**Background**

Small fabrication shops weld tanks, flanged pipework and machine frames that are too heavy to turn by hand. They need a floor-standing welding positioner: a powered table that tilts and turns the work, so that each seam can be welded flat. Their own fitters install and look after it with hand tools and a grease gun. We expect to sell 60 a year.

**Goals**

- Carry 1,200 kg, with its centre of gravity 250 mm above the table and 200 mm off the table's axis.
- Table 1,200 mm across; tilt 0 to 120 degrees; endless rotation.
- Full tilt in 40 s or less.
- Weld round seams of 300 to 1,000 mm diameter at 200 to 400 mm/min, with the speed set by the welder.
- No more than 1 mm of free play at the table's edge.
- Work of 1,400 mm swing turns freely with the table upright.
- Hold the load in any position if power fails.

**Constraints**

- Floor space 2,100 mm from front to back and 1,700 mm across; level table no higher than 1,400 mm.
- Mass under 2,000 kg, for the customers' 2 t cranes.
- It must not tip when it stands loaded and unanchored.
- Customers clamp with M20 T-bolts to DIN 787.
- Welding current of 1,000 A at 60% duty returns from the turning work to the welder's cable, without harm to bearings or gears.
- Supply 400 V, three-phase, 16 A. Electrical equipment to EN 60204-1.
- Indoors, 5 to 40 °C, with spatter and grinding dust.
- Making cost about €9,000, bought parts included.

The maker is a general machine builder with cutting, forming, welding, machining and painting in house. Its regular suppliers offer castings, forgings, gears, heat treatment, mouldings, extrusions, springs, drives and switchgear.

---

## What 1,200 kg asks of two axes

The load weighs 11.8 kN. With the table upright it sits 200 mm off the rotation axis, so rotation needs 11.77 x 0.2 = 2.35 kN·m.

For tilt, the height of the table face above the tilt axis counts too. Deck, bearing, hub and plate stack up to 205 mm, which puts the load's centre √(455² + 200²) = 497 mm from the axis: 5.85 kN·m. With table and cradle I design for 6.2 kN·m.

## Work above the axis, not between arms

| Layout | Result at the brief's limits |
|---|---|
| Table hung between arms, load near the tilt axis | Little tilt torque, but 1,400 mm of work plus about 250 mm of bearings and drive each side makes 1,900 mm. Too wide. |
| Table above the axis, on a cradle between low walls | Full tilt torque, but the work overhangs freely. Chosen. |

Upright, the work reaches 700 mm below the axis. The axis stands at 1,030 mm and the apron's front corner at 240 mm, which leaves 88 mm at the table face. The level table is then at 1,235 mm.

The side walls' front edges run parallel to the fully tilted table, and the apron has a hollow for its rim. The front feet reach 835 mm ahead of the axis. The load's centre never passes 497 mm, so the machine stands without anchors.

## Getting 6.2 kN·m from a small reducer

| Tilt drive | Why it wins or loses |
|---|---|
| Reducer directly on a trunnion | Must give 6,200 N·m and twists the cradle from one side |
| Hydraulic cylinder | Over 120° a 300 mm crank's lever falls to 150 mm: 41 kN, plus a power pack |
| Worm reducer, cross shaft, two toothed sectors | A 1,700 N·m catalogue reducer is enough. Chosen, largely for cost. |

Module 6 with 18 and 146 teeth gives 8.11:1 after the reducer's 300:1. The 1.5 kW motor gives 10.1 N·m x 2,433 x 0.39 = 9.6 kN·m at the axis; I rate it at 9.4. The reducer allows 1,700 x 8.11 x 0.955 = 13.2 kN·m. Speed is 1,420 / 2,433 = 0.58 rpm.

A half disc of teeth is enough: the pinion lies at 225°, so 15° of teeth remain at full tilt.

A stalled motor could overload all this. A slip clutch ahead of the self-locking worm stage therefore lets go at 1,550 N·m, or 12 kN·m at the axis. The load stays on the worm, and a spring brake in the motor backs it.

## Making two meshes share

In work each sector takes 6.2 / 0.438 / 2 = 7.1 kN, if both bear. The two pinions are hobbed together on one keyed mandrel. Each trunnion block stands on shims, on a seat whose normal lies 15° from the line of gear centres, so a shim moves the mesh almost one for one. The blocks are dowelled only once both meshes have 0.2 mm of backlash.

A trunnion sees about 20 kN in work: half the weight, the offset load and the tooth force, added as if they were in line. At its collar that bends the 69.8 mm pin to 20,000 x 95.5 / 33,400 = 57 MPa, without the notch effect of the collar's corner, which is drawn sharp and still needs a radius.

## When a limit switch fails

Two cams on the near trunnion stop the tilt at 0 and 120°. A third, which the welder sets, stops it sooner for tall work. Dogs on the far sector meet a welded stop 2° further on; the table's rim would touch the apron at 3.6°. The stop must take clutch and load together: (12 + 6.2) / 0.38 = 48 kN. At its root, 160 x 40 mm, that is 48,000 x 128 / 42,700 = 144 MPa, where S235 this thick yields at 225. Its weld has yet to be sized. The far trunnion then sees about 41 kN, by adding the forces as vectors.

## Slow rotation with little play

A geared four-point slewing ring carries thrust and overturning in one bought unit. A shaft in two bearings would need depth under the table, and each extra millimetre of height costs up to 11.8 N·m of tilt torque.

The seams ask for 0.064 to 0.42 rpm. A 1.1 kW motor on an inverter, 500:1 of worm gearing and 105:18 teeth give 0.05 to 0.49 rpm. The motor could give 7.3 kN·m and the reducer allows 6.1, so the inverter is limited to 6; continuously I count on 3.9. A servo drive would buy positioning that nobody asks for.

Vibration can free a worm, so a spring brake in the motor backs these too. The offset load asks 2,350 / 2,917 = 0.8 of its 16 N·m. At slow speed the inverter's output is too low to feed a brake, so it runs on 24 V, and the inverter's relay lets it go only while the motor runs.

The drive hangs on a slotted slide under the deck. A jack screw sets 0.2 mm of backlash, which is 0.2 x 600 / 315 = 0.38 mm at the table's edge, and later takes up wear.

## 1,000 A past the bearings

At 60% duty the current is 775 A rms. Two sprung copper-graphite brushes of 32 x 50 mm run on the table hub's underside at 775 / 32 = 24 A/cm². Braids, a copper bar and a 240 mm² cable lead to a post at the rear. Everything after the brushes stands on insulators, so the bearings offer no second way back to the welder.

## Materials and processes for 60 a year

Plate work needs no tooling, so frame, cradle and table are weldments. Only the two hollow, rounded shapes that come in pairs are worth a pattern.

| Pieces | Material | Process and what it asks |
|---|---|---|
| Walls, deck, cheeks, slide | S235, 20 mm | Laser-cut; seats milled, on the weldments after welding |
| Apron, rear plate, leg tops | S235, 6 mm | Cut and folded; the apron's hollow rolled |
| Table plate, hub | S235 | Plasma- or flame-cut with stock, welded, stress relieved, machined |
| Trunnion blocks, bearing housings | Cast iron | Sand-cast with draft, machined |
| Sectors | C45 | Cut from plate, hobbed |
| Pinions | 16MnCr5 | Hobbed, case hardened |
| Cross shaft, trunnions | 42CrMo4 | Turned, ground |
| Bushes | Phosphor bronze | Turned |
| Current path | Copper; brass holders | Sawn, turned, drilled; holders milled |
| Cabinet, door | DC01, 1.5 mm | Cut, folded, powder coated |

Reducers, motors, slewing ring, ball bearings, brushes, pendant and switchgear are bought.

## Cables that cross a moving axis

The cabinet hangs on the near wall. Two conduits loop under it into the frame. The rotation motor's cable and the welding return cross the tilt axis in slack loops between clips on frame and cradle. The emergency stops, phase relay and final limits all drop one main contactor.

## Assembly and service

1. Weld and paint the frame; lower in the tilt reducer; pass the cross shaft through; fit pinions and bearings.
2. Build the cradle with sectors, slewing ring, rotation drive, brushes and guards.
3. Crane it onto the seats, shim, tighten and dowel.
4. Fit cams, switch, table and cabinet.

The rotation drive comes off downward with the table in place. Brushes are changed from the front, each with its holder, once the front gear guard is off. Six nipples take the fitters' grease gun; the screws need only hand tools.

## Against the brief

| Target | Verdict |
|---|---|
| 1,200 kg at 250 / 200 mm | Drive torque met by calculation: tilt 6.2 of 9.4 kN·m, rotation 2.35 of 3.9. Strength not shown: ring rating, gear teeth and welds to be worked out, then a load run |
| Table, tilt, endless rotation | Met for the bare table: 1,200 mm, 0 to 120°. Full tilt missed with table-wide work over about 310 mm tall; see below |
| Full tilt in 40 s | Met: 34 s |
| Seam speeds | Met: 0.05 to 0.49 rpm. Motor cooling, and steady speed under the offset load, to be tested at the slow end |
| 1 mm of play | Missed as drawn: the trunnions' end float of 2 x 0.5 mm and the rotation mesh's 0.38 mm make 1.38 mm along the tilt axis; reducers, bushes and tilt mesh add theirs. The blocks must be set closer together, and the play then measured |
| 1,400 mm swing | Met, 88 mm clear |
| Holds without power | To be tested: self-locking worms, backed by a spring brake in each motor because vibration can free a worm |
| Floor space, height | Met: 1,900 x 1,517 mm; 1,235 mm |
| Under 2,000 kg | To be weighed; estimate 1,600 kg |
| Stands unanchored | Met: load's centre at most 497 mm forward, feet at 835; 200 mm sideways, feet at 635 |
| M20 T-bolts | Met: 22 mm slots |
| Welding return | To be tested for heating |
| Supply | Met: 10 A breaker |
| EN 60204-1; dust and 40 °C | To be tested |
| €9,000 | Not costed; catalogue worm drives, plain motors and plate weldments serve it. Suppliers' prices and shop hours must be added up before release |

Trade-offs, of which the first three stay open:

- At 120°, work as wide as the table meets the apron if it is taller than about 310 mm. Driven on, it could tear from its clamps, so the welder sets the third cam to such work: he stops the tilt short of the apron, turns the cam until its switch clicks, and clamps it with one M6 screw. Left at 120°, it protects nothing. The buyer has yet to say whether a hand-set stop will do; if not, the axis must rise, for which the height limit leaves 165 mm.
- The sectors' teeth are exposed. Shrouds with drains protect only the pinions. Fixed guards over the teeth would stand in the table's way, so before release trip flaps at both ends of each shroud's window must stop the tilt before a hand is drawn in. This need is missed. The teeth run at 27 mm/s; still to be worked out are the flaps' hinges and switches, and a travel longer than the teeth run on.
- The end stop acts on one side and twists the cradle. The twist must be worked out, as the rim has only 1.6° left before the apron; if it is too much, the near side needs a stop too.
- Without an encoder, the table slows under load. At the slowest seam the motor turns at 0.064 x 500 x 105 / 18 = 187 rpm, and the offset load takes (1,500 - 1,420) x 2.35 / 7.3 = 26 rpm of that, or 14%. The inverter's slip compensation is therefore set to the motor's full-load slip, 80 rpm.

The model still lacks the trip flaps, the radius at the trunnions' collars and the smaller end float.

design.py (build123d, millimetres) builds the pieces and their assembly, and ends with product, the parts list, where each made piece names the folder of its shop programs. Its other words: bodies: what moves as one, the first standing still; joins: how the copies of a body hold; joints: a tree, each at 0 in the pose drawn; stops: copies that meet at the end of a range; couples: gears, screws, belts and cables; followers: pushed along until they touch; cables: drawn only; order: each copy with the way it comes from, and how far; show: about six seconds of the product at work; carries: the load of its use; yearly: how many are made in a year; spec: the ratings, loads, sizes and flows of such a product; drives: what moves each axis; tools: tool points with their payload. Part 1 of 4:

FILE: design.py
"""Two-axis welding positioner: 1200 kg, 1200 mm table, tilt 0 to 120 degrees, endless rotation.

The legs point to +x. The tilt axis lies along y, over x = 0; the cabinet is on the near (-y) wall.
"""
import math
from collections import namedtuple

from build123d import *


# ---------------------------------------------------------------- axes
AXIS_Z = 1030  # tilt axis above the floor
TILT_RANGE = 120
TABLE_POSE = -6  # the first slot, from +x

# ---------------------------------------------------------------- frame
HEAVY, MEDIUM, LIGHT = 20, 10, 6  # plate thicknesses
LIGHT_BEND, MEDIUM_BEND = 8, 12  # inside bend radii
PAD_L, PAD_FRONT, PAD_REAR = 250, 835, -1065
ANCHOR_D, ANCHOR_IN, ANCHOR_PITCH = 14, 28, 40
ANCHOR_HOLES = [(PAD_L / 2 - ANCHOR_IN, y) for y in (0, ANCHOR_PITCH)]
LEG_W, LEG_H, LEG_Y = 150, 150, 560
REAR_X, NOSE_START, NOSE_END, NOSE_H = -970, 570, 765, 80
LEG_TOP = HEAVY + LEG_H
SLEEVE_X, SLEEVE_D, SLEEVE_WALL = 562, 60, 3
CROSS_L = 2 * LEG_Y - LEG_W
CROSS_FLANGE, CHANNEL_WALL = 75, 8
WALL_OUT, WALL_TOP = 600, 75  # outer face; top above the tilt axis
WALL_IN = WALL_OUT - HEAVY
WALL_EDGE = 95  # front edge from the tilt axis; it lies parallel to the fully tilted table
APRON_X, APRON_Z, APRON_SLOPE, NOTCH_R, LIP_Z = 220, 240, 9, 50, 550
REAR_FLANGE = 50
RAIL_X, RAIL_LEG, RAIL_WALL = -650, 40, 6
RAIL_CLIPS, RAIL_CLIP_DROP = ((-430, 5), (450, 6)), 20  # y and thread of the clips from which the loops to the cradle hang
EYE_X, EYE_Z, EYE_R, EYE_HOLE, EYE_DROP = -888, 1155, 50, 48, 80
COVER_T, COVER_GAP = 3, 4  # the gap to each lifting eye
COVER_STEPS = ((-485, 455), (-570, 320), (-640, 0))  # front edge: its x, inward as far as this y
COVER_SCREW_Y = (-420, 0, 420)
COVER_SCREW_X = (REAR_X + 34, RAIL_X - 22)
STUD_Y, STUD_Z, STUD_GAP_D = 110, 620, 50  # the welding return's post, and the hole by which a steel plate keeps clear of it
STUD_PLATE_L, STUD_PLATE_W, STUD_PLATE_T, STUD_PLATE_SCREWS = 130, 80, 15, (-52, 52)
SPOT = 3  # the seats of housings and trunnions are faced so deep, measured from the weldment's middle plane
SHIM_W, SHIM_T = 50, 2  # packs under the tilt reducer and the trunnion blocks; leaves are added or taken, from 0 to 4

# ---------------------------------------------------------------- trunnions
SEAT_ANGLE = 30  # the seat's normal above level
SEAT_L, SEAT_W, SEAT_T, SEAT_DROP = 340, 150, 28, 140  # the block's foot lies SEAT_DROP under the axis
SEAT_UNDER = SEAT_DROP + SHIM_T + SEAT_T
SEAT_TAP, SEAT_DRILL = 19, 22.5  # the screws' holes are blind, as two of them lie over the wall's edge
GUSSET, GUSSET_SNIPE, GUSSET_AT = 110, 12, 60
BLOCK_Y = 540
BOSS_R, BOSS_L, BLOCK_NECK, BLOCK_WEB = 76, 180, 140, 20
BLOCK_L, BLOCK_W, BLOCK_FOOT, BLOCK_SKIN = 300, 130, 24, 3  # the screws' seats are sunk BLOCK_SKIN into the cast foot
BLOCK_BOLTS = [(x, z) for x in (-100, 100) for z in (-45, 45)]
BLOCK_DOWELS, BLOCK_DOWEL_L = [(-134, -45), (134, -45)], 50  # drilled on into the seat once end float and both meshes are set
BLOCK_SPOT, BLOCK_NIPPLE_Z, NIPPLE_SPOT, NIPPLE_SEAT, NIPPLE_TAP = 32, 20, 16, BOSS_R - 3, 10
DRAFT, BLOCK_FILLET = 1.5, 4
HOLLOW_D, HOLLOW_TOP = 90, 62
TRUNNION_D, TRUNNION_PLAY, END_FLOAT = 70, 0.2, 0.5  # pressed in, a bush closes by 0.08 and leaves 0.12 of the play
BUSH_D, BUSH_L, BUSH_FLANGE_D, BUSH_FLANGE, BUSH_PRESS = 80, 60, 100, 5, 0.1
TRUNNION_FLANGE_D, TRUNNION_PCD, TRUNNION_SPIGOT, TRUNNION_SPIGOT_L = 130, 100, 60, 16
TRUNNION_END = BLOCK_Y + BOSS_L / 2 + BUSH_FLANGE + 3 * END_FLOAT
CHEEK_SPOT_D = TRUNNION_FLANGE_D + 2
CAM_R, CAM_T, CAM_SCREW_R, CAM_SCREW_ANGLE = 70, 8, 28, 115
CAM_EARLY, CAM_LATE = 5, 1  # degrees by which a cam can be set, in slots under the washers
LOBE_R, LOBE_RAMP, LOBE_TOP, LOBE_HALF = 86, 4, 4.5, 12.5  # the last two are half angles
LEVEL_LOBE = 194  # at each end of the range a ramp has pressed its plunger in by 2; the lobe's top adds 1
TILT_LOBE = LEVEL_LOBE + TILT_RANGE + LOBE_HALF
CAM_PLACES, WORK_HUB_D = (0, 1, 3), 40  # level, tilt and work cam, in steps of CAM_T; the cam screws' heads lie in the free step
SWITCH_NOSE, SWITCH_L, SWITCH_W, SWITCH_H = 94, 84, 52, 55
SWITCH_SCREWS, SWITCH_TAP, SWITCH_AT = (-16, 16), 14, 126  # the last from the tilt axis
SWITCH_PAD_W, SWITCH_PAD_FROM, SWITCH_PAD_Z = 54, 98, 78  # the switch stands on the block, clear of the seat, so that shims move it with the cams
PLUNGER_D, PLUNGER_SIDE, PLUNGER_LIFT, PLUNGER_TRAVEL = 6, 15, 3, 4
OVERRUN = 2  # past each end of the range a dog on the far sector meets the stop; the table's rim would meet the apron at 3.6
STOP_R, STOP_ANGLE = 380, 200  # the stop on the far wall, seen from the tilt axis
STOP_BASE, STOP_TIP, STOP_T, STOP_GAP = 160, 70, 40, 4
DOG_L, DOG_W, DOG_SCREWS, DOG_TAP = 90, 50, [(x, 0) for x in (-28, 0, 28)], 22

# ---------------------------------------------------------------- gears
MODULE, PRESSURE_ANGLE, BACKLASH = 6, 20, 0.1  # it comes off each gear: 0.2 in a mesh
SECTOR_TEETH, PINION_TEETH, RING_TEETH = 146, 18, 105  # the sector's count is that of its whole circle
SECTOR_T, SECTOR_NOTCH = 40, 67
SECTOR_BOLTS = [(x, -25) for x in (-250, -125, 125, 250)] + [(x, -155) for x in (-250, -125, 0, 125, 250)]
SECTOR_DOWELS = [(-190, -90), (190, -90)]
MESH_ANGLE = 225  # where the cross shaft lies, seen from the tilt axis
TILT_CENTRES = MODULE * (SECTOR_TEETH + PINION_TEETH) / 2
TURN_CENTRES = MODULE * (RING_TEETH + PINION_TEETH) / 2
PINION_W, PINION_L, PINION_HUB, PINION_BORE = 50, 75, 68, 50
PINION_Y = 395
SHAFT_D, SHAFT_BODY_D, FIT_PLAY = 60, 58, 0.04
BEARING_BORE, BEARING_D, BEARING_W = 45, 100, 25  # 6309-RS, its seal toward the pinion
BEARING_Y, BEARING_FLOAT = PINION_Y + PINION_L, 1  # behind each bearing, so that the two are never clamped
SHROUD_R, SHROUD_T, SHROUD_Y, SHROUD_HOLE = 68, 3, 391, 72
WINDOW_L, WINDOW_HALF = 55, 50  # where the sector enters the shroud; half its angle
DRAIN_ANGLES, DRAIN_HALF, DRAIN_FROM, DRAIN_L = (MESH_ANGLE - 90, MESH_ANGLE), 5, 5, 75  # from the window; on each side one drain lies at the bottom
Key = namedtuple("Key", "w h length shaft_depth hub_depth")  # DIN 6885 A
WHEEL_KEY, PINION_KEY, TURN_KEY = Key(18, 11, 125, 7, 4.4), Key(14, 9, 63, 5.5, 3.8), Key(12, 8, 100, 5, 3.3)
HOUSING_FLANGE_D, HOUSING_FLANGE, HOUSING_PCD, HOUSING_NIPPLE_R = 220, 17, 150, 38
HOUSING_D, HOUSING_SPOT_D = 125, HOUSING_FLANGE_D + 2
HOUSING_ROOM, HOUSING_FILLET = 90, 3
GREASE_TUBE, GREASE_TUBE_THREAD = 110, 10  # it leads the grease from the nipple to the bearing's open side

# ---------------------------------------------------------------- worm gear motors
Worm = namedtuple("Worm", "centres wheel case_r half_w tube_r half_l hub_d hub_half bore journal")
TILT_BOX = Worm(135, 225, 130, 80, 52, 130, 85, 100, SHAFT_D, 35)
TURN_BOX = Worm(110, 180, 108, 68, 45, 120, 60, 90, 42, 30)
FIRST_BOX = Worm(63, 96, 62, 48, 32, 72, 40, 0, 0, 22)
TILT_STAGES, TURN_STAGES = (5, 60), (10, 50)  # first and main worm ratios
MOTOR_RPM = 1420
CASE_WALL, CASE_COVER, ADAPTOR_L, MOTOR_FACE, RUN_PLAY = 9, 8, 12, 95, 0.1
TILT_BOX_Y = 200
FOOT_DROP, FOOT_T, FOOT_L, FOOT_W = 215, 22, 200, 280
FOOT_BOLTS = [(x, z) for x in (-70, 70) for z in (-118, 118)]
FACE_H, FACE_D, FACE_PCD, FACE_SPIGOT = 85, 200, 165, 130  # the rotation reducer's mounting face
BED_T, BED_L, BED_W = 25, 204, 300
LIMITER_D, LIMITER_SPRINGS, LIMITER_NUT = 56, 6, 10  # disc springs and setting nut of the tilt drive's slip clutch
BED_H, BED_FLANGE, BED_BACKS = 120, 55, (-285, -470)
MOTOR_FLANGE, MOTOR_PCD, MOTOR_SHAFT, MOTOR_D, MOTOR_BOX_H = 200, 165, 24, 174, 134  # IEC 90 B5
TILT_MOTOR_L, TURN_MOTOR_L, BRAKE_L, COWL_L = 283, 258, 55, 70
MOTOR_BOX, MOTOR_BOX_Z, ROTOR_D = 98, -105, 82

# ---------------------------------------------------------------- cradle, heights from the tilt axis
CRADLE_FRONT, CRADLE_REAR, CRADLE_HALF, DECK_TOP = 330, -520, 400, 80
DECK_UNDER = DECK_TOP - HEAVY
CHEEK_KNEE, CHEEK_LOW, CHEEK_HEEL = -100, -190, -290
DECK_HOLE, RING_SEAT = 440, 2
RING_BORE, RING_INNER_D, RING_OUTER_BORE, RING_H, RING_W = 472, 542.5, 545.5, 56, 44.5  # slewing ring 544
RING_INNER_PCD, RING_OUTER_PCD, RING_BOLTS, RING_BALL = 505, 585, 18, 20
DECK_PILOT = RING_INNER_D + 0.1  # it only centres the ring, which its screws hold
RING_BOLT_START = 180 / RING_BOLTS
RING_BASE = DECK_TOP - RING_SEAT
RING_TOP = RING_BASE + RING_H
TURN_PINION_Z, TURN_PINION_W, TURN_COLLAR_D = 83, 42, 55
SLIDE_FRONT, SLIDE_REAR, SLIDE_W = 100, -125, 300  # the rotation reducer's plate, from the pinion's axis
SLIDE_SCREWS, SLIDE_TRAVEL = [(x, y) for x in (-90, 30) for y in (-125, 125)], 2  # it slides each way to set the backlash
SLIDE_UNDER = DECK_UNDER - HEAVY
JACK_Z, JACK_L = SLIDE_UNDER + 7, 40  # a screw in the cradle's rear pushes the pinion into mesh and backs it
TURN_BOX_Z = SLIDE_UNDER - FACE_H
TURN_SHAFT_END = TURN_BOX_Z - TURN_BOX.hub_half + 2
GUARD_R, GUARD_NOSE_R, GUARD_H, GUARD_T = 391, 77, 47, 2  # the slot between its edge and the table's hub is 10 wide
GUARD_SEAM, GUARD_GAP = 65, 0.3  # degrees from the front, and between its two parts, which slide out under the table's rim to let the teeth be greased
FLOOR_LAP, FLOOR_Y, FLOOR_GAP = 8, 190, 2  # no finger passes between floor and brush holders
LID_FROM, SHAFT_PLATE_D, SHAFT_PLATE_T = 330, 56, 8
LUG_ANGLES, LUG_L, LUG_W, LUG_SCREW_R = (62, -62, 118, -118), 30, 30, 408  # a key reaches their screws through the table's slots
RETURN_CLIP, MOTOR_CLIP = (60, -70), (-165, -164)  # their screws, in the far and the near cheek
RING_NIPPLES = (0, 180)  # in the inner ring's bore; a grease gun reaches them through the deck's hole

# ---------------------------------------------------------------- table
TABLE_D, TABLE_T, TABLE_TOP, TABLE_HOLE = 1200, 24, 205, 50
TABLE_UNDER = TABLE_TOP - TABLE_T
SLOTS, SLOT_W, SLOT_FROM, SLOT_TO = 6, 22, 230, 535  # with the hub's grooves they are T-slots DIN 650, size 22
SLOT_EYE = 52  # passes the 35 square head of a T-bolt DIN 787 M20 x 22
TABLE_EDGE = 1.5  # chamfer
RIM_R, RIM_H = 575, 50
HUB_R, HUB_BORE_R, HUB_SPIGOT, HUB_GROOVE_W, HUB_GROOVE = 381, 264, 3, 37, 16
HUB_H = TABLE_UNDER - RING_TOP
RIB_H = 25  # they pass the guard's lid with room for a finger

# ---------------------------------------------------------------- earth brushes, on the cradle's front
BRUSH_X, BRUSH_W, BRUSH_T, BRUSH_L, BRUSH_PLAY = 38, 50, 32, 90, 0.2  # section to IEC 60136
HOLDER_W, HOLDER_T, HOLDER_LOW, HOLDER_TOP = 74, 36, -10, 105
HOLDER_SCREWS = [(x, y) for x in (-31, 31) for y in (5, 65)]
BRAID_X, BRAID_Y, BRAID_SLOT_Y, BRAID_SLOT_W, BRAID_SLOT_L = 5, 55, 62, 22, 40  # two braids a brush; their slot allows 20 of wear
SPRING_D, SPRING_WIRE, SPRING_COILS, SPRING_FREE = 28, 1.8, 9, 128  # 0.57 N/mm: less the brush's weight, 25 kPa when new and 18 when worn
SPRING_L = RING_TOP - BRUSH_L
BAR_W, BAR_LOW, BAR_T, BAR_Y = 160, -85, 10, -32  # the copper bar that carries holders and braids; the height of its bolt
BAR_LUGS = [(way * BRUSH_X + 2 * x, -72) for way in (-1, 1) for x in (-BRAID_X, BRAID_X)]
INSULATOR_T, INSULATOR_LAP = 2, 3
INSULATOR_SCREWS, COLLAR_HOLE, COLLAR_D, COLLAR_T = [(x, y) for x in (-69, 69) for y in (-72, -24)], 9, 16, 2  # each stands in an insulating bush
POST_D, POST_HOLE, SPACER_SLEEVE = 40, 40.5, 25  # the current passes the steel plates in solid copper; the hole in its insulator; the front one's length
POST_OUT, POST_IN, POST_FLANGE_D, POST_FLANGE, POST_TAP = 45, 25, 70, 8, 34
POST_SCREWS = [(x, 0) for x in (-28, 28)]

# ---------------------------------------------------------------- cabinet: x across, y up, z out from the wall
CABINET_X, CABINET_Z, CABINET_W, CABINET_H, CABINET_D = -720, 700, 450, 400, 210
SHEET, SHEET_BEND, CORNER_GAP, CABINET_RIM = 1.5, 2, 0.2, 16
DOOR_GAP, DOOR_D, SEAL_T, SEAL_SQUEEZE = 1, 19, 6, 2
DOOR_FACE = CABINET_D + DOOR_GAP + DOOR_D
PANEL_HOLE, GLAND_HOLE, SOCKET_HOLE, LOCK_HOLE = 22.3, 25.2, 20.2, 19.2
LAMP_AT, STOP_AT, ISOLATOR_AT, LOCK_AT = (0, 110), (0, 37), (0, -38), (163, -3)
BUTTONS_AT = [(x, -98) for x in (-80, 0, 80)]
FITTING_Y, MAINS_OUT, LIMIT_OUT, SOCKET_OUT = -142, 165, 105, 55  # on the front side
MOTOR_OUT = (140, 95)  # glands on the rear side, beside the pendant's socket
PENDANT_Y, PENDANT_Z, PENDANT_W, PENDANT_H, PENDANT_D = -400, 860, 80, 240, 50  # its magnet holds it on the rear plate
PENDANT_STOP, PENDANT_GLAND, PLUG_L, LEAD_D = 85, 22, 50, 9
VENT, VENT_AT, INLET_X = 92, (100, 115), 150  # air comes in under the inverter, and a fan draws it out high on the rear side
VENT_DEEP, MAT_T, FAN_W, FAN_T = 14, 10, 80, 25
EARTH_AT, DOOR_EARTH_AT = (-10, 160), (-165, -120)  # studs
HINGE_Y, HINGE_OUT, HINGE_L, DOOR_SWING = 130, 6, 50, 120
PLATE_W, PLATE_H, PLATE_T, SPACER_L, SPACER_THREAD = 410, 360, 4, 20, 14
PLATE_FACE = SHEET + SPACER_L + PLATE_T
FRAME_EARTH_AT = (150, -165)  # a fifth standoff earths the frame
PLATE_SCREWS = [*((x, y) for x in (-190, 190) for y in (-165, 165)), FRAME_EARTH_AT]
ROW_X, ROW_L, ROW_SCREWS, GRID = -45, 288, (-135, 135), 9  # devices and duct slots stand on one grid
RAIL_ROWS, DUCT_ROWS = (116, -12, -122), (52, -76)
DIN_H, DUCT_W, DUCT_H = 7.5, 25, 40
INVERTER_AT, INVERTER_W, INVERTER_H, INVERTER_D = (152, 45), 75, 176, 168
INVERTER_SCREWS = (-95, 95)
LOOM_D, LOOM_LIFT, LOOM_CLIP_X, LOOM_CLIP_Z = 7, 6.5, -160, 125
LOOMS = ((-105, -52), (-50, 40), (30, -18))  # where each one leaves the cabinet's side and meets the door, in y
WALL_GLANDS = [(-640, 440), (-700, 440)]
CONDUIT_D, CONDUIT_Z, CONDUIT_CLIPS = 16, 1027, (-414, -267)
RETURN_D = 28  # welding cable, 240 mm2
TIE_AT, TIE_W = (-824, -731, 348), 4.8  # holds the two motor conduits together

# ---------------------------------------------------------------- screws
CLEAR = {4: 4.5, 5: 5.5, 6: 6.6, 8: 9, 10: 11, 12: 13.5, 16: 17.5}
SINK = {4: (8, 4.5), 8: (15, 8.5), 10: (18, 11), 12: (20, 13)}  # counterbores: diameter, depth
HEAD = {4: (7, 3), 5: (8.5, 4), 6: (10, 5), 8: (13, 6), 10: (16, 8), 12: (18, 10), 16: (24, 14)}  # ISO 4762: head, key
PITCH = {4: 0.7, 5: 0.8, 6: 1, 8: 1.25, 10: 1.5, 12: 1.75, 16: 2}
LOCK_WASHER = {6: (6.1, 11.8, 1.6), 8: (8.1, 14.8, 2), 16: (16.2, 27.4, 3.5)}  # DIN 127 B: bore, outside, thickness
WASHER_16, NUT_16 = 3, 14.8  # heights
CONE_WASHER = (17, 39, 4)  # DIN 6796 for M16, pressed flat: bore, outside, thickness
DOWEL_D = 12

UP = (Align.CENTER, Align.CENTER, Align.MIN)
DOWN = (Align.CENTER, Align.CENTER, Align.MAX)
CUT = Mode.SUBTRACT


# ================================================================ geometry that pieces share
def polar(r, angle):
    return r * math.cos(math.radians(angle)), r * math.sin(math.radians(angle))


def circle_of(d, count, start=0):
    return [polar(d / 2, start + 360 * k / count) for k in range(count)]


def meet(p, p_angle, q, q_angle):
    """Where two lines cross, each given by a point and its direction."""
    (a, b), (c, d) = polar(1, p_angle), polar(1, q_angle)
    run = ((q[0] - p[0]) * d - (q[1] - p[1]) * c) / (a * d - b * c)
    return p[0] + run * a, p[1] + run * b


def nearest(vertices, point):
    return vertices.sort_by_distance((*point, 0))[0]


def clip_reach(d):
    """From a P-clip's bundle to its screw."""
    return d / 2 + 8


SHAFT_AT = polar(TILT_CENTRES, MESH_ANGLE)
HOUSING_SCREWS = circle_of(HOUSING_PCD, 6, MESH_ANGLE)
CAM_SCREWS = circle_of(2 * CAM_SCREW_R, 2, CAM_SCREW_ANGLE)
TRUNNION_SCREWS = circle_of(TRUNNION_PCD, 6)
FACE_SCREWS = circle_of(FACE_PCD, 6, 30)
INNER_RING_SCREWS = circle_of(RING_INNER_PCD, RING_BOLTS, RING_BOLT_START)
OUTER_RING_SCREWS = circle_of(RING_OUTER_PCD, RING_BOLTS, RING_BOLT_START)
BED_TOP = AXIS_Z + SHAFT_AT[1] - FOOT_DROP - SHIM_T

# Side views, measured from the tilt axis, but the leg's heights from its underside.
EDGE_POINT, EDGE_ANGLE = polar(WALL_EDGE, 90 - TILT_RANGE), 180 - TILT_RANGE
SEAT_POINT = polar(SEAT_UNDER, 180 + SEAT_ANGLE)
APRON_CORNER = (APRON_X, APRON_Z - AXIS_Z)
NOTCH = meet(APRON_CORNER, -APRON_SLOPE, EDGE_POINT, EDGE_ANGLE)
WALL_OUTLINE = [(REAR_X, LEG_TOP - AXIS_Z), (APRON_X, LEG_TOP - AXIS_Z), APRON_CORNER, NOTCH, meet(EDGE_POINT, EDGE_ANGLE, SEAT_POINT, 90 + SEAT_ANGLE),
                meet((0, WALL_TOP), 0, SEAT_POINT, 90 + SEAT_ANGLE), (REAR_X, WALL_TOP)]
CHEEK_TOE = (CRADLE_FRONT + CHEEK_LOW - CHEEK_KNEE, CHEEK_LOW)
CHEEK_OUTLINE = [CHEEK_TOE, (CRADLE_FRONT, CHEEK_KNEE), (CRADLE_FRONT, DECK_TOP), (CRADLE_REAR, DECK_TOP), (CRADLE_REAR, CHEEK_KNEE), (CHEEK_HEEL, CHEEK_LOW)]
LEG_OUTLINE = [(NOSE_END, 0), (NOSE_END, NOSE_H), (NOSE_START, LEG_H), (REAR_X, LEG_H), (REAR_X, 0)]

# Folded strips: the corners of one face (the metal lies to its left), inside radii, thickness, width.
Strip = namedtuple("Strip", "corners radii t width")
LEG_STRIP = Strip(LEG_OUTLINE, [LIGHT_BEND] * 3, LIGHT, LEG_W - 2 * LIGHT)
APRON_STRIP = Strip([WALL_OUTLINE[1], APRON_CORNER, NOTCH, meet((0, LIP_Z - AXIS_Z), 0, EDGE_POINT, EDGE_ANGLE)], [LIGHT_BEND, NOTCH_R], LIGHT, 2 * WALL_IN)
REAR_STRIP = Strip([(REAR_X + REAR_FLANGE, WALL_TOP), WALL_OUTLINE[-1], WALL_OUTLINE[0]], [LIGHT_BEND], LIGHT, 2 * WALL_IN)
FRONT_STRIP = Strip([CHEEK_TOE, CHEEK_OUTLINE[1], (CRADLE_FRONT, DECK_UNDER)], [MEDIUM_BEND], MEDIUM, 2 * (CRADLE_HALF - HEAVY))


def turns_of(corners):
    """The angle by which a chain of corners turns at each inner one; left is positive."""
    ways = [math.degrees(math.atan2(b[1] - a[1], b[0] - a[0])) for a, b in zip(corners, corners[1:])]
    return ways, [(b - a + 180) % 360 - 180 for a, b in zip(ways, ways[1:])]


def strip_section(strip):
    ways, turns = turns_of(strip.corners)
    mitres = [(ways[0], 0), *zip(ways, turns), (ways[-1], 0)]
    back = [tuple(p + v for p, v in zip(corner, polar(strip.t / math.cos(math.radians(turn / 2)), way + turn / 2 + 90))) for corner, (way, turn) in zip(strip.corners, mitres)]
    with BuildSketch(mode=Mode.PRIVATE) as section:
        Polygon(*strip.corners, *back[::-1], align=None)
        for face, other, turn, r in zip(strip.corners[1:], back[1:], turns, strip.radii):
            inside, outside = (other, face) if turn > 0 else (face, other)
            fillet(nearest(section.vertices(), inside), r)
            fillet(nearest(section.vertices(), outside), r + strip.t)
    return section.sketch


def gear_outline(teeth):
    """Involute teeth; the first one points along +x."""
    pitch_r, pressure = MODULE * teeth / 2, math.radians(PRESSURE_ANGLE)
    base_r, tip_r, root_r = pitch_r * math.cos(pressure), pitch_r + MODULE, pitch_r - 1.25 * MODULE

    def half(r):
        lean = math.acos(min(base_r / r, 1))
        return math.degrees((math.pi * MODULE / 2 - BACKLASH) / (2 * pitch_r) + math.tan(pressure) - pressure - math.tan(lean) + lean)

    def root(share):
        """Under the base circle a small gear's flank is left by the hob's rounded corner: radius, and half angle of the tooth."""
        corner = 0.2 * MODULE
        sunk = pitch_r - root_r - corner
        across = (math.pi * MODULE / 2 + BACKLASH) / 2 - sunk * math.tan(pressure) - corner / math.cos(pressure)
        run = share * sunk / math.tan(pressure)
        x, y = (v * (1 + corner / math.hypot(sunk, run)) for v in (sunk, run))
        return math.hypot(pitch_r - x, y), 180 / teeth - math.degrees(math.atan2(y, pitch_r - x) + (across - run) / pitch_r)

    start = max(base_r, root_r)  # the hob rounds a large gear's roots too; they are drawn sharp
    foot = root(0)[1] if base_r > root_r else half(root_r)
    radii = [start + (tip_r - start) * (k / 6) ** 1.5 for k in range(7)]
    edges = []
    for k in range(teeth):
        at, on = 360 * k / teeth, 360 * (k + 1) / teeth
        for side in (-1, 1):
            flank = [Vector(*polar(r, at + side * half(r))) for r in radii]
            edges.append(Edge.make_spline(flank) if base_r > root_r else Edge.make_three_point_arc(flank[0], flank[4], flank[-1]))
            if base_r > root_r:
                edges.append(Edge.make_spline([*(Vector(*polar(r, at + side * a)) for r, a in (root(n / 6) for n in range(6))), flank[0]]))
        edges.append(Edge.make_three_point_arc(*(polar(tip_r, at + side * half(tip_r)) for side in (-1, 0, 1))))
        edges.append(Edge.make_three_point_arc(*(polar(root_r, a) for a in (at + foot, (at + on) / 2, on - foot))))
    face = Face(Wire(edges))
    return face if face.normal_at().Z > 0 else -face


def pinion_turn(wheel_teeth, wheel_turn, mesh):
    """The direction of a pinion's tooth when it meshes with a wheel at the angle mesh."""
    ahead = (wheel_turn - mesh) * wheel_teeth / 360 % 1
    return mesh + 180 + (0.5 - ahead) * 360 / PINION_TEETH


def drill(points, d, top, depth, plane=Plane.XY):
    """Holes in the part that is being built, down from the height top of the plane."""
    with Locations(*[plane.location * Pos(x, y, top) for x, y in points]):
        Cylinder(d / 2, depth, align=DOWN, mode=CUT)


def sunk_holes(points, size, top):
    drill(points, CLEAR[size], top, top)
    drill(points, SINK[size][0], top, SINK[size][1])


def blind_holes(points, d, top, depth, plane=Plane.XY, core=None):
    """Holes d across and depth deep, under which the drill (core, if it is smaller) runs on and ends in its point."""
    core = core or d
    run = depth + (d - core) * 3
    drill(points, d, top, depth, plane)
    drill(points, core, top, run, plane)
    with Locations(*[plane.location * Pos(x, y, top - run) for x, y in points]):
        Cone(0, core / 2, core / 2 / math.tan(math.radians(70)), align=DOWN, mode=CUT)


def tapped_holes(points, size, top, depth, plane=Plane.XY):
    blind_holes(points, size, top, depth, plane, size - PITCH[size])


def turned(profile):
    """A half section (radius, z), ready to revolve about z."""
    with BuildSketch(Plane.XZ, mode=Mode.PRIVATE) as half:
        Polygon(*profile, align=None)
    return half.sketch


def shaft_keyway(key, d, z):
    """A round-ended keyway on the +x side of a shaft along z."""
    with BuildSketch(Plane.YZ.offset(d / 2 - key.shaft_depth), mode=Mode.PRIVATE) as slot:
        with Locations((0, z)):
            SlotOverall(key.length, key.w, rotation=90)
    return slot.sketch


def hub_keyway(key, d):
    # The broach leaves R0.4 in its corners
    Box(d / 2 + key.hub_depth, key.w + FIT_PLAY, 400, align=(Align.MIN, Align.CENTER, Align.CENTER), mode=CUT)


ALONG_X = Plane(origin=(0, 0, 0), x_dir=(0, 1, 0), z_dir=(1, 0, 0))  # points on it are (y, z)
ALONG_Y = Plane(origin=(0, 0, 0), x_dir=(0, 0, 1), z_dir=(0, 1, 0))  # points on it are (z, x)


# ================================================================ frame
def make_foot_pad():
    with BuildPart() as pad:
        Box(PAD_L, LEG_W, HEAVY, align=UP)
        drill(ANCHOR_HOLES, ANCHOR_D, HEAVY, HEAVY)  # for M12 anchors
    return pad.part


def make_leg_side():
    with BuildPart() as side:
        with BuildSketch() as outline:
            Polygon(*LEG_OUTLINE, align=None)
            fillet([nearest(outline.vertices(), p) for p in LEG_OUTLINE[1:-1]], LIGHT_BEND + LIGHT)
        extrude(amount=LIGHT)
        drill([(SLEEVE_X, LEG_H / 2)], SLEEVE_D + 0.1, LIGHT, LIGHT)
    return side.part


def make_leg_top():
    with BuildPart() as top:
        extrude(strip_section(LEG_STRIP), LEG_STRIP.width / 2, both=True)
    return top.part


def make_leg_bottom():
    with BuildPart() as bottom:
        Box(NOSE_END - REAR_X - 2 * LIGHT, LEG_STRIP.width, LIGHT, align=UP)
    return bottom.part


def make_lifting_sleeve():
    with BuildPart() as sleeve:
        Cylinder(SLEEVE_D / 2, LEG_W)
        Cylinder(SLEEVE_D / 2 - SLEEVE_WALL, LEG_W, mode=CUT)
    return sleeve.part


def channel(web, flange, length):
    """A channel along z; its back lies on y = 0 and its flanges point to +y."""
    with BuildPart(mode=Mode.PRIVATE) as bar:
        with BuildSketch():
            Rectangle(web, flange, align=(Align.CENTER, Align.MIN))
            with Locations((0, CHANNEL_WALL)):
                Rectangle(web - 2 * CHANNEL_WALL, flange, align=(Align.CENTER, Align.MIN), mode=CUT)
        extrude(amount=length / 2, both=True)
    return bar.part


def make_cross_member():
    return channel(LEG_H, CROSS_FLANGE, CROSS_L)


def make_bed_channel():
    return channel(BED_H, BED_FLANGE, 2 * WALL_IN)


def make_bed_plate():
    with BuildPart() as plate:
        Box(BED_L, BED_W, BED_T, align=UP)
        drill(FOOT_BOLTS, 16, BED_T, BED_T)
    return plate.part


def side_wall(outer):
    """outer: the height of the face that looks outward."""
    with BuildPart(mode=Mode.PRIVATE) as wall:
        with BuildSketch() as outline:
            Polygon(*WALL_OUTLINE, align=None)
            fillet(nearest(outline.vertices(), NOTCH), NOTCH_R)
            fillet(nearest(outline.vertices(), APRON_CORNER), LIGHT_BEND + LIGHT)
        extrude(amount=HEAVY)
        with Locations(SHAFT_AT):
            drill([(0, 0)], HOUSING_SPOT_D, max(outer, SPOT), SPOT)
            drill([(0, 0)], HOUSING_D, HEAVY, HEAVY)
            drill(HOUSING_SCREWS, 8, HEAVY, HEAVY)
    return wall.part


WALL_CABINET_HOLES = [(CABINET_X + x, CABINET_Z + y - AXIS_Z) for x, y in PLATE_SCREWS]
WALL_GLAND_HOLES = [(x, z - AXIS_Z) for x, z in WALL_GLANDS]
WALL_CLIP_HOLES = [(x, CONDUIT_Z - AXIS_Z - clip_reach(CONDUIT_D)) for x in CONDUIT_CLIPS]
WALL_FIXTURE = WALL_CABINET_HOLES[2:4]


def make_far_wall():
    with BuildPart() as wall:
        add(side_wall(0))
        drill(WALL_FIXTURE, 8, HEAVY, HEAVY)  # they hold it while it is bored, as the cabinet's holes hold the near wall
    return wall.part


def make_near_wall():
    with BuildPart() as wall:
        add(side_wall(HEAVY))
        drill(WALL_CABINET_HOLES, 8, HEAVY, HEAVY)
        drill(WALL_GLAND_HOLES, 25, HEAVY, HEAVY)  # M25 x 1.5 for the glands
        drill(WALL_CLIP_HOLES, 5, HEAVY, HEAVY)
    return wall.part


def make_apron():
    with BuildPart() as apron:
        extrude(strip_section(APRON_STRIP), WALL_IN, both=True)
    return apron.part


def make_rear_plate():
    with BuildPart() as plate:
        extrude(strip_section(REAR_STRIP), WALL_IN, both=True)
        drill([(y, COVER_SCREW_X[0]) for y in COVER_SCREW_Y], 6, WALL_TOP, LIGHT, ALONG_Y)
        drill([(STUD_Z - AXIS_Z, -STUD_Y)], STUD_GAP_D, REAR_X + LIGHT, LIGHT, ALONG_X)
        drill([(STUD_Z - AXIS_Z, y - STUD_Y) for y in STUD_PLATE_SCREWS], CLEAR[6], REAR_X + LIGHT, LIGHT, ALONG_X)
    return plate.part


def make_cover_rail():
    with BuildPart() as rail:
        with BuildSketch():
            Rectangle(RAIL_LEG, RAIL_WALL, align=Align.MIN)
            Rectangle(RAIL_WALL, RAIL_LEG, align=Align.MIN)
        extrude(amount=WALL_IN, both=True)
        drill([(y, RAIL_X - COVER_SCREW_X[1]) for y in COVER_SCREW_Y], 6, RAIL_WALL, RAIL_WALL, ALONG_Y)
        for y, size in RAIL_CLIPS:
            drill([(RAIL_CLIP_DROP, -y)], size, RAIL_WALL, RAIL_WALL, ALONG_X)
    return rail.part


def make_top_cover():
    y = WALL_OUT - COVER_GAP
    half = [(REAR_X, y)]
    for x, inward in COVER_STEPS:
        half += [(x, y), (x, inward)]
        y = inward
    half.pop()
    with BuildPart() as cover:
        with BuildSketch() as outline:
            Polygon(*[(x, -y) for x, y in half], *half[::-1], align=None)
            fillet(outline.vertices(), 4)
        extrude(amount=COVER_T)
        drill([(x, y) for x in COVER_SCREW_X for y in COVER_SCREW_Y], CLEAR[6] + 1, COVER_T, COVER_T)
    return cover.part


def make_lifting_eye():
    with BuildPart() as eye:
        with BuildSketch():
            Circle(EYE_R)
            Rectangle(2 * EYE_R, EYE_DROP, align=(Align.CENTER, Align.MAX))
            Circle(EYE_HOLE / 2, mode=CUT)
        extrude(amount=HEAVY)
    return eye.part


def make_block_seat():
    bolts = [(x, -z) for x, z in BLOCK_BOLTS]
    with BuildPart() as seat:
        Box(SEAT_L, SEAT_W, SEAT_T, align=UP)
        blind_holes(bolts, 16 - PITCH[16], SEAT_T, SEAT_DRILL)
        drill(bolts, 16, SEAT_T, SEAT_TAP)
        drill([(x, -z) for x, z in BLOCK_DOWELS], DOWEL_D, SEAT_T, SEAT_T)
    return seat.part


STOP_L = WALL_IN - CRADLE_HALF - SECTOR_T - STOP_GAP


def make_tilt_stop():
    """It stands on the far wall and reaches in between the sector's two dogs; it bears the slipping clutch and the rated load together."""
    with BuildPart() as stop:
        with BuildSketch():
            Polygon((-STOP_BASE / 2, 0), (STOP_BASE / 2, 0), (STOP_TIP / 2, STOP_L), (-STOP_TIP / 2, STOP_L), align=None)
        extrude(amount=STOP_T)
    return stop.part


def make_seat_gusset():
    with BuildPart() as gusset:
        with BuildSketch():
            Polygon((GUSSET_SNIPE, 0), (GUSSET, 0), (GUSSET, GUSSET_SNIPE), (GUSSET_SNIPE, GUSSET), (0, GUSSET), (0, GUSSET_SNIPE), align=None)
        extrude(amount=MEDIUM)
    return gusset.part


# ================================================================ tilt axis
def block_casting(foot_stock=0, end_stock=0):
    """The trunnion block before it is bored: the tilt axis is z, the foot lies toward -y, the mould parts at z = 0."""
    slope = math.tan(math.radians(DRAFT))
    foot_top, foot_under = BLOCK_FOOT + BLOCK_SKIN - SEAT_DROP, SEAT_DROP + 2 + foot_stock
    boss_half = BOSS_L / 2 + end_stock
    web_r, web_lean = BOSS_R - 1, 90 - SEAT_ANGLE  # the web's edges run on the wall's top and parallel to its front
    tangent = polar(web_r, 90 - web_lean)
    toe = meet(tangent, -web_lean, (0, foot_top - 4), 0)
    toe = meet(tangent, -web_lean, (min(toe[0], BLOCK_L / 2 - 4), 0), 90)
    with BuildPart(mode=Mode.PRIVATE) as block:
        Cone(BOSS_R, BOSS_R - slope * boss_half, boss_half, align=UP)
        with BuildSketch() as stand:
            with Locations((0, foot_top)):
                Rectangle(BLOCK_L, foot_top + foot_under, align=(Align.CENTER, Align.MAX))
            Rectangle(BLOCK_NECK, 1 - foot_top, align=(Align.CENTER, Align.MAX))
            fillet([nearest(stand.vertices(), (way * BLOCK_NECK / 2, foot_top)) for way in (-1, 1)], 2 * BLOCK_FILLET)
        extrude(amount=BLOCK_W / 2, taper=DRAFT)
        fillet(block.edges().filter_by(GeomType.CIRCLE).filter_by_position(Axis.Z, BLOCK_W / 2 - 0.1, BLOCK_W / 2 + 0.1).sort_by(SortBy.LENGTH)[-1], BLOCK_FILLET)
        with BuildSketch():
            Polygon((-toe[0], foot_top - 4), (toe[0], foot_top - 4), toe, tangent, (-tangent[0], tangent[1]), (-toe[0], toe[1]), align=None)
        extrude(amount=BLOCK_WEB / 2, taper=DRAFT)
        fillet(block.edges(Select.NEW).filter_by_position(Axis.Z, BLOCK_WEB / 2 - 0.1, BLOCK_WEB / 2 + 0.1), BLOCK_FILLET)
        mirror(about=Plane.XY)
        with BuildSketch() as pad:  # for the limit switch
            with Locations((0, -SWITCH_PAD_FROM)):
                Rectangle(SWITCH_PAD_W, foot_under - SWITCH_PAD_FROM, align=(Align.CENTER, Align.MAX))
            fillet(pad.vertices().group_by(Axis.Y)[-1], 2 * BLOCK_FILLET)
        extrude(amount=SWITCH_PAD_Z + end_stock, taper=DRAFT)
        fillet(block.edges(Select.LAST).filter_by_position(Axis.Z, BLOCK_W / 2 - 0.1, BLOCK_W / 2 + 0.1).filter_by(lambda edge: abs(edge.center().X) < SWITCH_PAD_W / 2), BLOCK_FILLET)
    return block.part


def block_hollow(beyond=0):
    """Cored into the neck from under the foot."""
    with BuildPart(mode=Mode.PRIVATE) as hollow:
        with Locations(ALONG_Y.offset(-HOLLOW_TOP)):
            Cylinder(HOLLOW_D / 2, SEAT_DROP - HOLLOW_TOP + beyond, align=DOWN)
        fillet(hollow.edges().group_by(Axis.Y)[-1], 12)
    return hollow.part


def make_trunnion_block():
    with BuildPart() as block:
        add(block_casting())
        add(block_hollow(10), mode=CUT)
        split(bisect_by=ALONG_Y.offset(-SEAT_DROP))
        with Locations((0, 0, BOSS_L / 2)):
            Hole(BUSH_D / 2)
        for way in (1, -1):  # lead-ins for the bushes
            revolve(turned([(0, way * (BOSS_L / 2 - 1)), (BUSH_D / 2, way * (BOSS_L / 2 - 1)), (BUSH_D / 2 + 1, way * BOSS_L / 2), (0, way * BOSS_L / 2)]), Axis.Z, mode=CUT)
        bolts = [(z, x) for x, z in BLOCK_BOLTS]
        drill(bolts, CLEAR[16], 0, SEAT_DROP, ALONG_Y)
        drill(bolts, BLOCK_SPOT, 0, SEAT_DROP - BLOCK_FOOT, ALONG_Y)
        drill([(z, x) for x, z in BLOCK_DOWELS], DOWEL_D, 0, SEAT_DROP, ALONG_Y)
        drill([(BLOCK_NIPPLE_Z, 0)], NIPPLE_SPOT, BOSS_R, BOSS_R - NIPPLE_SEAT, ALONG_Y)
        drill([(BLOCK_NIPPLE_Z, 0)], 6, NIPPLE_SEAT, NIPPLE_TAP, ALONG_Y)
        drill([(BLOCK_NIPPLE_Z, 0)], 5, BOSS_R, BOSS_R, ALONG_Y)  # the grease enters between the two bushes
        tapped_holes([(x, -SWITCH_AT) for x in SWITCH_SCREWS], 5, SWITCH_PAD_Z, SWITCH_TAP)
    return block.part


BUSH_PROFILE = [(TRUNNION_D / 2 + 1, -BUSH_L), ((BUSH_D + BUSH_PRESS) / 2 - 1, -BUSH_L), ((BUSH_D + BUSH_PRESS) / 2, 2 - BUSH_L), ((BUSH_D + BUSH_PRESS) / 2, 0), (BUSH_FLANGE_D / 2, 0),
                (BUSH_FLANGE_D / 2, BUSH_FLANGE), (TRUNNION_D / 2 + 1.5, BUSH_FLANGE), (TRUNNION_D / 2, BUSH_FLANGE - 1.5), (TRUNNION_D / 2, 1 - BUSH_L)]


def make_trunnion_bush():
    with BuildPart() as bush:
        revolve(turned(BUSH_PROFILE), Axis.Z)
    return bush.part


TRUNNION_COLLAR = BLOCK_Y - BOSS_L / 2 - BUSH_FLANGE - END_FLOAT - CRADLE_HALF + SPOT
TRUNNION_L = TRUNNION_END - CRADLE_HALF + SPOT
TRUNNION_PROFILE = [(0, -TRUNNION_SPIGOT_L), ((TRUNNION_SPIGOT - FIT_PLAY) / 2 - 1, -TRUNNION_SPIGOT_L), ((TRUNNION_SPIGOT - FIT_PLAY) / 2, 1 - TRUNNION_SPIGOT_L), ((TRUNNION_SPIGOT - FIT_PLAY) / 2, 0),
                    (TRUNNION_FLANGE_D / 2, 0), (TRUNNION_FLANGE_D / 2, TRUNNION_COLLAR), ((TRUNNION_D - TRUNNION_PLAY) / 2, TRUNNION_COLLAR),
                    ((TRUNNION_D - TRUNNION_PLAY) / 2, TRUNNION_L - 1), ((TRUNNION_D - TRUNNION_PLAY) / 2 - 1, TRUNNION_L), (0, TRUNNION_L)]
TRUNNION_TAP, CAM_TAP = 24, 14


def make_trunnion():
    with BuildPart() as trunnion:
        revolve(turned(TRUNNION_PROFILE), Axis.Z)
        tapped_holes(TRUNNION_SCREWS, 12, 0, TRUNNION_TAP, Plane.XY.reverse())
        tapped_holes(CAM_SCREWS, 6, TRUNNION_L, CAM_TAP)
    return trunnion.part


def cam_disc(lobe=None, slot=None):
    with BuildPart(mode=Mode.PRIVATE) as cam:
        with BuildSketch() as outline:
            Circle(CAM_R)
            if lobe is not None:
                with BuildLine():
                    Polyline(polar(LOBE_R, lobe - LOBE_TOP), polar(LOBE_R - LOBE_RAMP, lobe - LOBE_HALF), (0, 0), polar(LOBE_R - LOBE_RAMP, lobe + LOBE_HALF), polar(LOBE_R, lobe + LOBE_TOP))
                    ThreePointArc(*(polar(LOBE_R, lobe + a) for a in (LOBE_TOP, 0, -LOBE_TOP)))
                make_face()
                fillet([nearest(outline.vertices(), polar(CAM_R, lobe + a)) for a in (-LOBE_HALF, LOBE_HALF)], 5)
                for angle in (CAM_SCREW_ANGLE, CAM_SCREW_ANGLE + 180) if slot else ():
                    SlotArc(Edge.make_three_point_arc(*(polar(CAM_SCREW_R, angle + a) for a in (slot[0], sum(slot) / 2, slot[1]))), CLEAR[6], mode=CUT)
        extrude(amount=CAM_T, dir=(0, 0, 1))
        if lobe is None:
            drill(CAM_SCREWS, CLEAR[6], CAM_T, CAM_T)
    return cam.part


def make_level_cam():
    return cam_disc(LEVEL_LOBE, (-CAM_EARLY, CAM_LATE))


def make_tilt_cam():
    with BuildPart() as cam:
        add(cam_disc(TILT_LOBE, (-CAM_LATE, CAM_EARLY)))
        drill([(0, 0)], 6, CAM_T, CAM_T)  # for the work cam's screw
    return cam.part


def make_work_cam():
    """The welder turns it to stop the tilt short for tall work; it is drawn set to the full range."""
    with BuildPart() as cam:
        add(cam_disc(TILT_LOBE))
        Cylinder(WORK_HUB_D / 2, CAM_T, align=DOWN)
        drill([(0, 0)], CLEAR[6], CAM_T, 2 * CAM_T)
    return cam.part


def make_trunnion_cap():
    return cam_disc()  # on the far trunnion


SECTOR_DOWEL_DEPTH = 22


def make_sector():
    with BuildPart() as sector:
        with BuildSketch():
            add(gear_outline(SECTOR_TEETH), rotation=270)
            Rectangle(1000, 500, align=(Align.CENTER, Align.MAX), mode=Mode.INTERSECT)
            Circle(SECTOR_NOTCH, mode=CUT)
        extrude(amount=SECTOR_T)
        sunk_holes(SECTOR_BOLTS, 12, SECTOR_T)
        blind_holes([(x, -y) for x, y in SECTOR_DOWELS], DOWEL_D, 0, SECTOR_DOWEL_DEPTH, Plane.XY.reverse())
    return sector.part


DOGS = [Rot(0, 0, 180 - STOP_ANGLE - tilt) * Pos(STOP_R, way * (STOP_T + DOG_L) / 2, SECTOR_T) * Rot(0, 0, 90) for way, tilt in ((1, -OVERRUN), (-1, TILT_RANGE + OVERRUN))]
DOG_HOLES = [tuple((dog * Pos(*at)).position)[:2] for dog in DOGS for at in DOG_SCREWS]


def make_far_sector():
    with BuildPart() as sector:
        add(make_sector())
        tapped_holes(DOG_HOLES, 12, SECTOR_T, DOG_TAP)
    return sector.part


def make_stop_dog():
    with BuildPart() as dog:
        Box(DOG_L, DOG_W, HEAVY, align=UP)
        sunk_holes(DOG_SCREWS, 12, HEAVY)
    return dog.part


def make_tilt_pinion():
    with BuildPart() as pinion:
        extrude(gear_outline(PINION_TEETH), PINION_W)
        Cylinder(PINION_HUB / 2, PINION_L, align=UP)
        Cylinder(PINION_BORE / 2, PINION_L, align=UP, mode=CUT)
        chamfer([e for e in pinion.edges().filter_by(GeomType.CIRCLE) if abs(e.radius - PINION_BORE / 2) < 0.01], 1)
        hub_keyway(PINION_KEY, PINION_BORE)
    return pinion.part


SHAFT_END = BEARING_Y + BEARING_W
WHEEL_SEAT_R, PINION_SEAT_R, BEARING_SEAT_R = (SHAFT_D - FIT_PLAY) / 2, (PINION_BORE - FIT_PLAY) / 2, BEARING_BORE / 2 + 0.01  # the bearing's seat is ground to m5
WHEEL_SEAT_FROM = TILT_BOX_Y - TILT_BOX.hub_half - 5
SHAFT_TIP = [(BEARING_SEAT_R - 1, SHAFT_END), (BEARING_SEAT_R, SHAFT_END - 1), (BEARING_SEAT_R, BEARING_Y - 0.5), (PINION_SEAT_R - 1, BEARING_Y - 0.5), (PINION_SEAT_R, BEARING_Y - 1.5), (PINION_SEAT_R, PINION_Y)]
SHAFT_FAR = [*SHAFT_TIP, (WHEEL_SEAT_R - 1, PINION_Y), (WHEEL_SEAT_R, PINION_Y - 1), (WHEEL_SEAT_R, WHEEL_SEAT_FROM)]
SHAFT_NEAR = [*((r, -z) for r, z in SHAFT_TIP), (SHAFT_BODY_D / 2 - 1, -PINION_Y), (SHAFT_BODY_D / 2, 1 - PINION_Y), (SHAFT_BODY_D / 2, WHEEL_SEAT_FROM - 3)]
SHAFT_KEYS = [(WHEEL_KEY, SHAFT_D, TILT_BOX_Y), *((PINION_KEY, PINION_BORE, way * (PINION_Y + PINION_L / 2)) for way in (-1, 1))]


def make_cross_shaft():
    with BuildPart() as shaft:
        revolve(turned([(0, -SHAFT_END), *SHAFT_NEAR, *SHAFT_FAR[::-1], (0, SHAFT_END)]), Axis.Z)
        for key, d, z in SHAFT_KEYS:
            extrude(shaft_keyway(key, d, z), key.h, mode=CUT)
    return shaft.part


HOUSING_L = WALL_OUT - SPOT - BEARING_Y
HOUSING_HOLES = circle_of(HOUSING_PCD, 6, MESH_ANGLE - 90)  # measured from the grease nipple
HOUSING_SPIGOT_R = HOUSING_D / 2 - FIT_PLAY
HOUSING_OUTSIDE = [(HOUSING_D / 2 - 1.5, -HOUSING_L), (HOUSING_D / 2 - 0.5, 1 - HOUSING_L), (HOUSING_D / 2 - 0.5, SPOT - HEAVY - 2), (HOUSING_SPIGOT_R, SPOT - HEAVY), (HOUSING_SPIGOT_R, 0),
                   (HOUSING_FLANGE_D / 2, 0), (HOUSING_FLANGE_D / 2, HOUSING_FLANGE - 2), (HOUSING_FLANGE_D / 2 - 2, HOUSING_FLANGE)]
HOUSING_SHOULDER = BEARING_W + BEARING_FLOAT - HOUSING_L
HOUSING_INSIDE = [(HOUSING_ROOM / 2 + HOUSING_SHOULDER * math.tan(math.radians(DRAFT)), 0), (HOUSING_ROOM / 2, HOUSING_SHOULDER),
                  (BEARING_D / 2, HOUSING_SHOULDER), (BEARING_D / 2, 1 - HOUSING_L), (BEARING_D / 2 + 1, -HOUSING_L)]  # H7 bearing seat


def make_bearing_housing():
    with BuildPart() as housing:
        revolve(turned([*HOUSING_OUTSIDE, (0, HOUSING_FLANGE), (0, 0), *HOUSING_INSIDE]), Axis.Z)
        fillet(housing.edges().filter_by(GeomType.CIRCLE).filter_by_position(Axis.Z, -0.1, 0.1).sort_by(SortBy.RADIUS)[0], HOUSING_FILLET)
        sunk_holes(HOUSING_HOLES, 8, HOUSING_FLANGE)
        drill([(HOUSING_NIPPLE_R, 0)], 6, HOUSING_FLANGE, HOUSING_FLANGE + HOUSING_FILLET)
    return housing.part


SHROUD_L = WALL_IN - SHROUD_Y

def make_pinion_shroud():
    """It stands on the wall round housing and pinion, which both draw out through it; its window faces +x."""
    with BuildPart() as shroud:
        Cylinder(SHROUD_R, SHROUD_L, align=UP)
        Cylinder(SHROUD_R - SHROUD_T, SHROUD_L, align=UP, mode=CUT)
        with BuildSketch():
            Polygon((0, 0), polar(2 * SHROUD_R, -WINDOW_HALF), polar(2 * SHROUD_R, WINDOW_HALF), align=None)
        extrude(amount=WINDOW_L, mode=CUT)
        with BuildSketch(Plane.XY.offset(DRAIN_FROM)):  # grit that the sector carries in falls out here
            for angle in DRAIN_ANGLES:
                Polygon((0, 0), polar(2 * SHROUD_R, angle - DRAIN_HALF), polar(2 * SHROUD_R, angle + DRAIN_HALF), align=None)
        extrude(amount=DRAIN_L, mode=CUT)
    return shroud.part


def make_shroud_end():
    with BuildPart() as end:
        Cylinder(SHROUD_R, SHROUD_T, align=UP)
        drill([(0, 0)], SHROUD_HOLE, SHROUD_T, SHROUD_T)  # the shaft passes with its keys
    return end.part


# ================================================================ cradle
def cheek_plate(outer, clip, clip_screw):
    """outer: the height of the face that looks outward, which is faced for the trunnion's flange."""
    way = 1 if outer else -1
    with BuildPart(mode=Mode.PRIVATE) as cheek:
        with BuildSketch() as outline:
            Polygon(*CHEEK_OUTLINE, align=None)
            fillet(nearest(outline.vertices(), CHEEK_OUTLINE[1]), MEDIUM_BEND + MEDIUM)
        extrude(amount=HEAVY)
        drill([(0, 0)], CHEEK_SPOT_D, max(outer, SPOT), SPOT)
        drill([(0, 0)], TRUNNION_SPIGOT, HEAVY, HEAVY)
        chamfer([e for e in cheek.edges().filter_by(GeomType.CIRCLE) if abs(e.radius - TRUNNION_SPIGOT / 2) < 0.01 and abs(e.arc_center.Z - outer + way * SPOT) < 0.01], 1)
        drill(TRUNNION_SCREWS, CLEAR[12], HEAVY, HEAVY)
        drill(SECTOR_BOLTS, 12, HEAVY, HEAVY)
        drill(SECTOR_DOWELS, DOWEL_D, HEAVY, HEAVY)
        drill([clip], clip_screw, HEAVY, HEAVY)
    return cheek.part


def make_cheek():
    return cheek_plate(HEAVY, MOTOR_CLIP, 5)


def make_far_cheek():
    return cheek_plate(0, RETURN_CLIP, 6)


DECK_LUG_HOLES = [polar(LUG_SCREW_R, a) for a in LUG_ANGLES]


def make_deck():
    with BuildPart() as deck:
        with Locations((CRADLE_REAR, 0)):
            Box(CRADLE_FRONT - CRADLE_REAR, FRONT_STRIP.width, HEAVY, align=(Align.MIN, Align.CENTER, Align.MIN))
        drill([(0, 0)], DECK_HOLE, HEAVY, HEAVY)
        drill([(0, 0)], DECK_PILOT, HEAVY, RING_SEAT)  # seat and pilot of the slewing ring
        drill(INNER_RING_SCREWS, 12, HEAVY, HEAVY)
        drill(DECK_LUG_HOLES, 6, HEAVY, HEAVY)
        with Locations((-TURN_CENTRES, 0)):
            drill([(0, 0)], FACE_SPIGOT, HEAVY, HEAVY)  # the pinion comes and goes through it
            drill(SLIDE_SCREWS, 16, HEAVY, HEAVY)
    return deck.part


def make_reducer_slide():
    """It carries the rotation drive, and is screwed under the deck from below."""
    with BuildPart() as slide:
        with BuildSketch() as outline:
            with Locations((SLIDE_REAR, 0)):
                Rectangle(SLIDE_FRONT - SLIDE_REAR, SLIDE_W, align=(Align.MIN, Align.CENTER))
            fillet(outline.vertices(), 10)
            with Locations(*SLIDE_SCREWS):
                SlotCenterToCenter(2 * SLIDE_TRAVEL, CLEAR[16], mode=CUT)
        extrude(amount=HEAVY)
        drill([(0, 0)], FACE_SPIGOT, HEAVY, HEAVY)  # pilot of the reducer
        sunk_holes(FACE_SCREWS, 10, HEAVY)
    return slide.part


def make_cradle_front():
    with BuildPart() as front:
        extrude(strip_section(FRONT_STRIP), FRONT_STRIP.width / 2, both=True)
        drill([(y, x) for x, y in INSULATOR_SCREWS], 6, CRADLE_FRONT, MEDIUM, ALONG_X)
        drill([(BAR_Y, 0)], STUD_GAP_D, CRADLE_FRONT, MEDIUM, ALONG_X)
    return front.part


REAR_MIDDLE = (DECK_UNDER + CHEEK_KNEE) / 2


def make_cradle_rear():
    with BuildPart() as rear:
        Box(FRONT_STRIP.width, DECK_UNDER - CHEEK_KNEE, MEDIUM, align=UP)
        drill([(0, JACK_Z - REAR_MIDDLE)], 10, MEDIUM, MEDIUM)
    return rear.part


GUARD_TANGENT = math.degrees(math.acos((GUARD_R - GUARD_NOSE_R) / TURN_CENTRES))  # half the angle that the nose round the pinion turns


def guard_outline(less):
    big = [polar(GUARD_R - less, a) for a in (GUARD_TANGENT - 180, 0, 180 - GUARD_TANGENT)]
    nose = [Vector(*polar(GUARD_NOSE_R - less, 180 + a)) - Vector(TURN_CENTRES, 0) for a in (-GUARD_TANGENT, 0, GUARD_TANGENT)]
    with BuildSketch(mode=Mode.PRIVATE) as outline:
        with BuildLine():
            ThreePointArc(*big)
            Line(big[2], nose[0])
            ThreePointArc(*nose)
            Line(nose[2], big[0])
        make_face()
    return outline.sketch


def guard_band(way, start):
    """The band's front (1) or rear (-1) part, from the angle start on either side."""
    reach = 2 * GUARD_R
    with BuildPart(mode=Mode.PRIVATE) as guard:
        with BuildSketch():
            add(guard_outline(0))
            add(guard_outline(GUARD_T), mode=CUT)
            Polygon(*[(0, 0), polar(reach, -start), (way * reach, -reach), (way * reach, reach), polar(reach, start)][::way], align=None, mode=Mode.INTERSECT)
        extrude(amount=GUARD_H)
    return guard.part


def make_gear_guard():
    return guard_band(-1, GUARD_SEAM + GUARD_GAP)


def make_front_guard():
    return guard_band(1, GUARD_SEAM)


def make_guard_floor():
    """It closes the guard from below where that overhangs the cradle, beside the brushes."""
    back, side = CRADLE_FRONT - FLOOR_LAP, BAR_W / 2 + INSULATOR_LAP + FLOOR_GAP
    with BuildPart() as floor:
        with BuildSketch():
            Polygon((back, side), (GUARD_R, side), (GUARD_R, FLOOR_Y), (back, FLOOR_Y), align=None)
            Circle(GUARD_R - GUARD_T, mode=Mode.INTERSECT)
        extrude(amount=GUARD_T)
    return floor.part


def make_guard_lid():
    """It closes the guard's nose over the pinion, outside the table's hub."""
    with BuildPart() as lid:
        with BuildSketch():
            add(guard_outline(0))
            Circle(GUARD_R - GUARD_T - 2, mode=CUT)
            with Locations((-LID_FROM, 0)):
                Rectangle(GUARD_R, 2 * GUARD_R, align=(Align.MAX, Align.CENTER), mode=Mode.INTERSECT)
        extrude(amount=GUARD_T)
    return lid.part
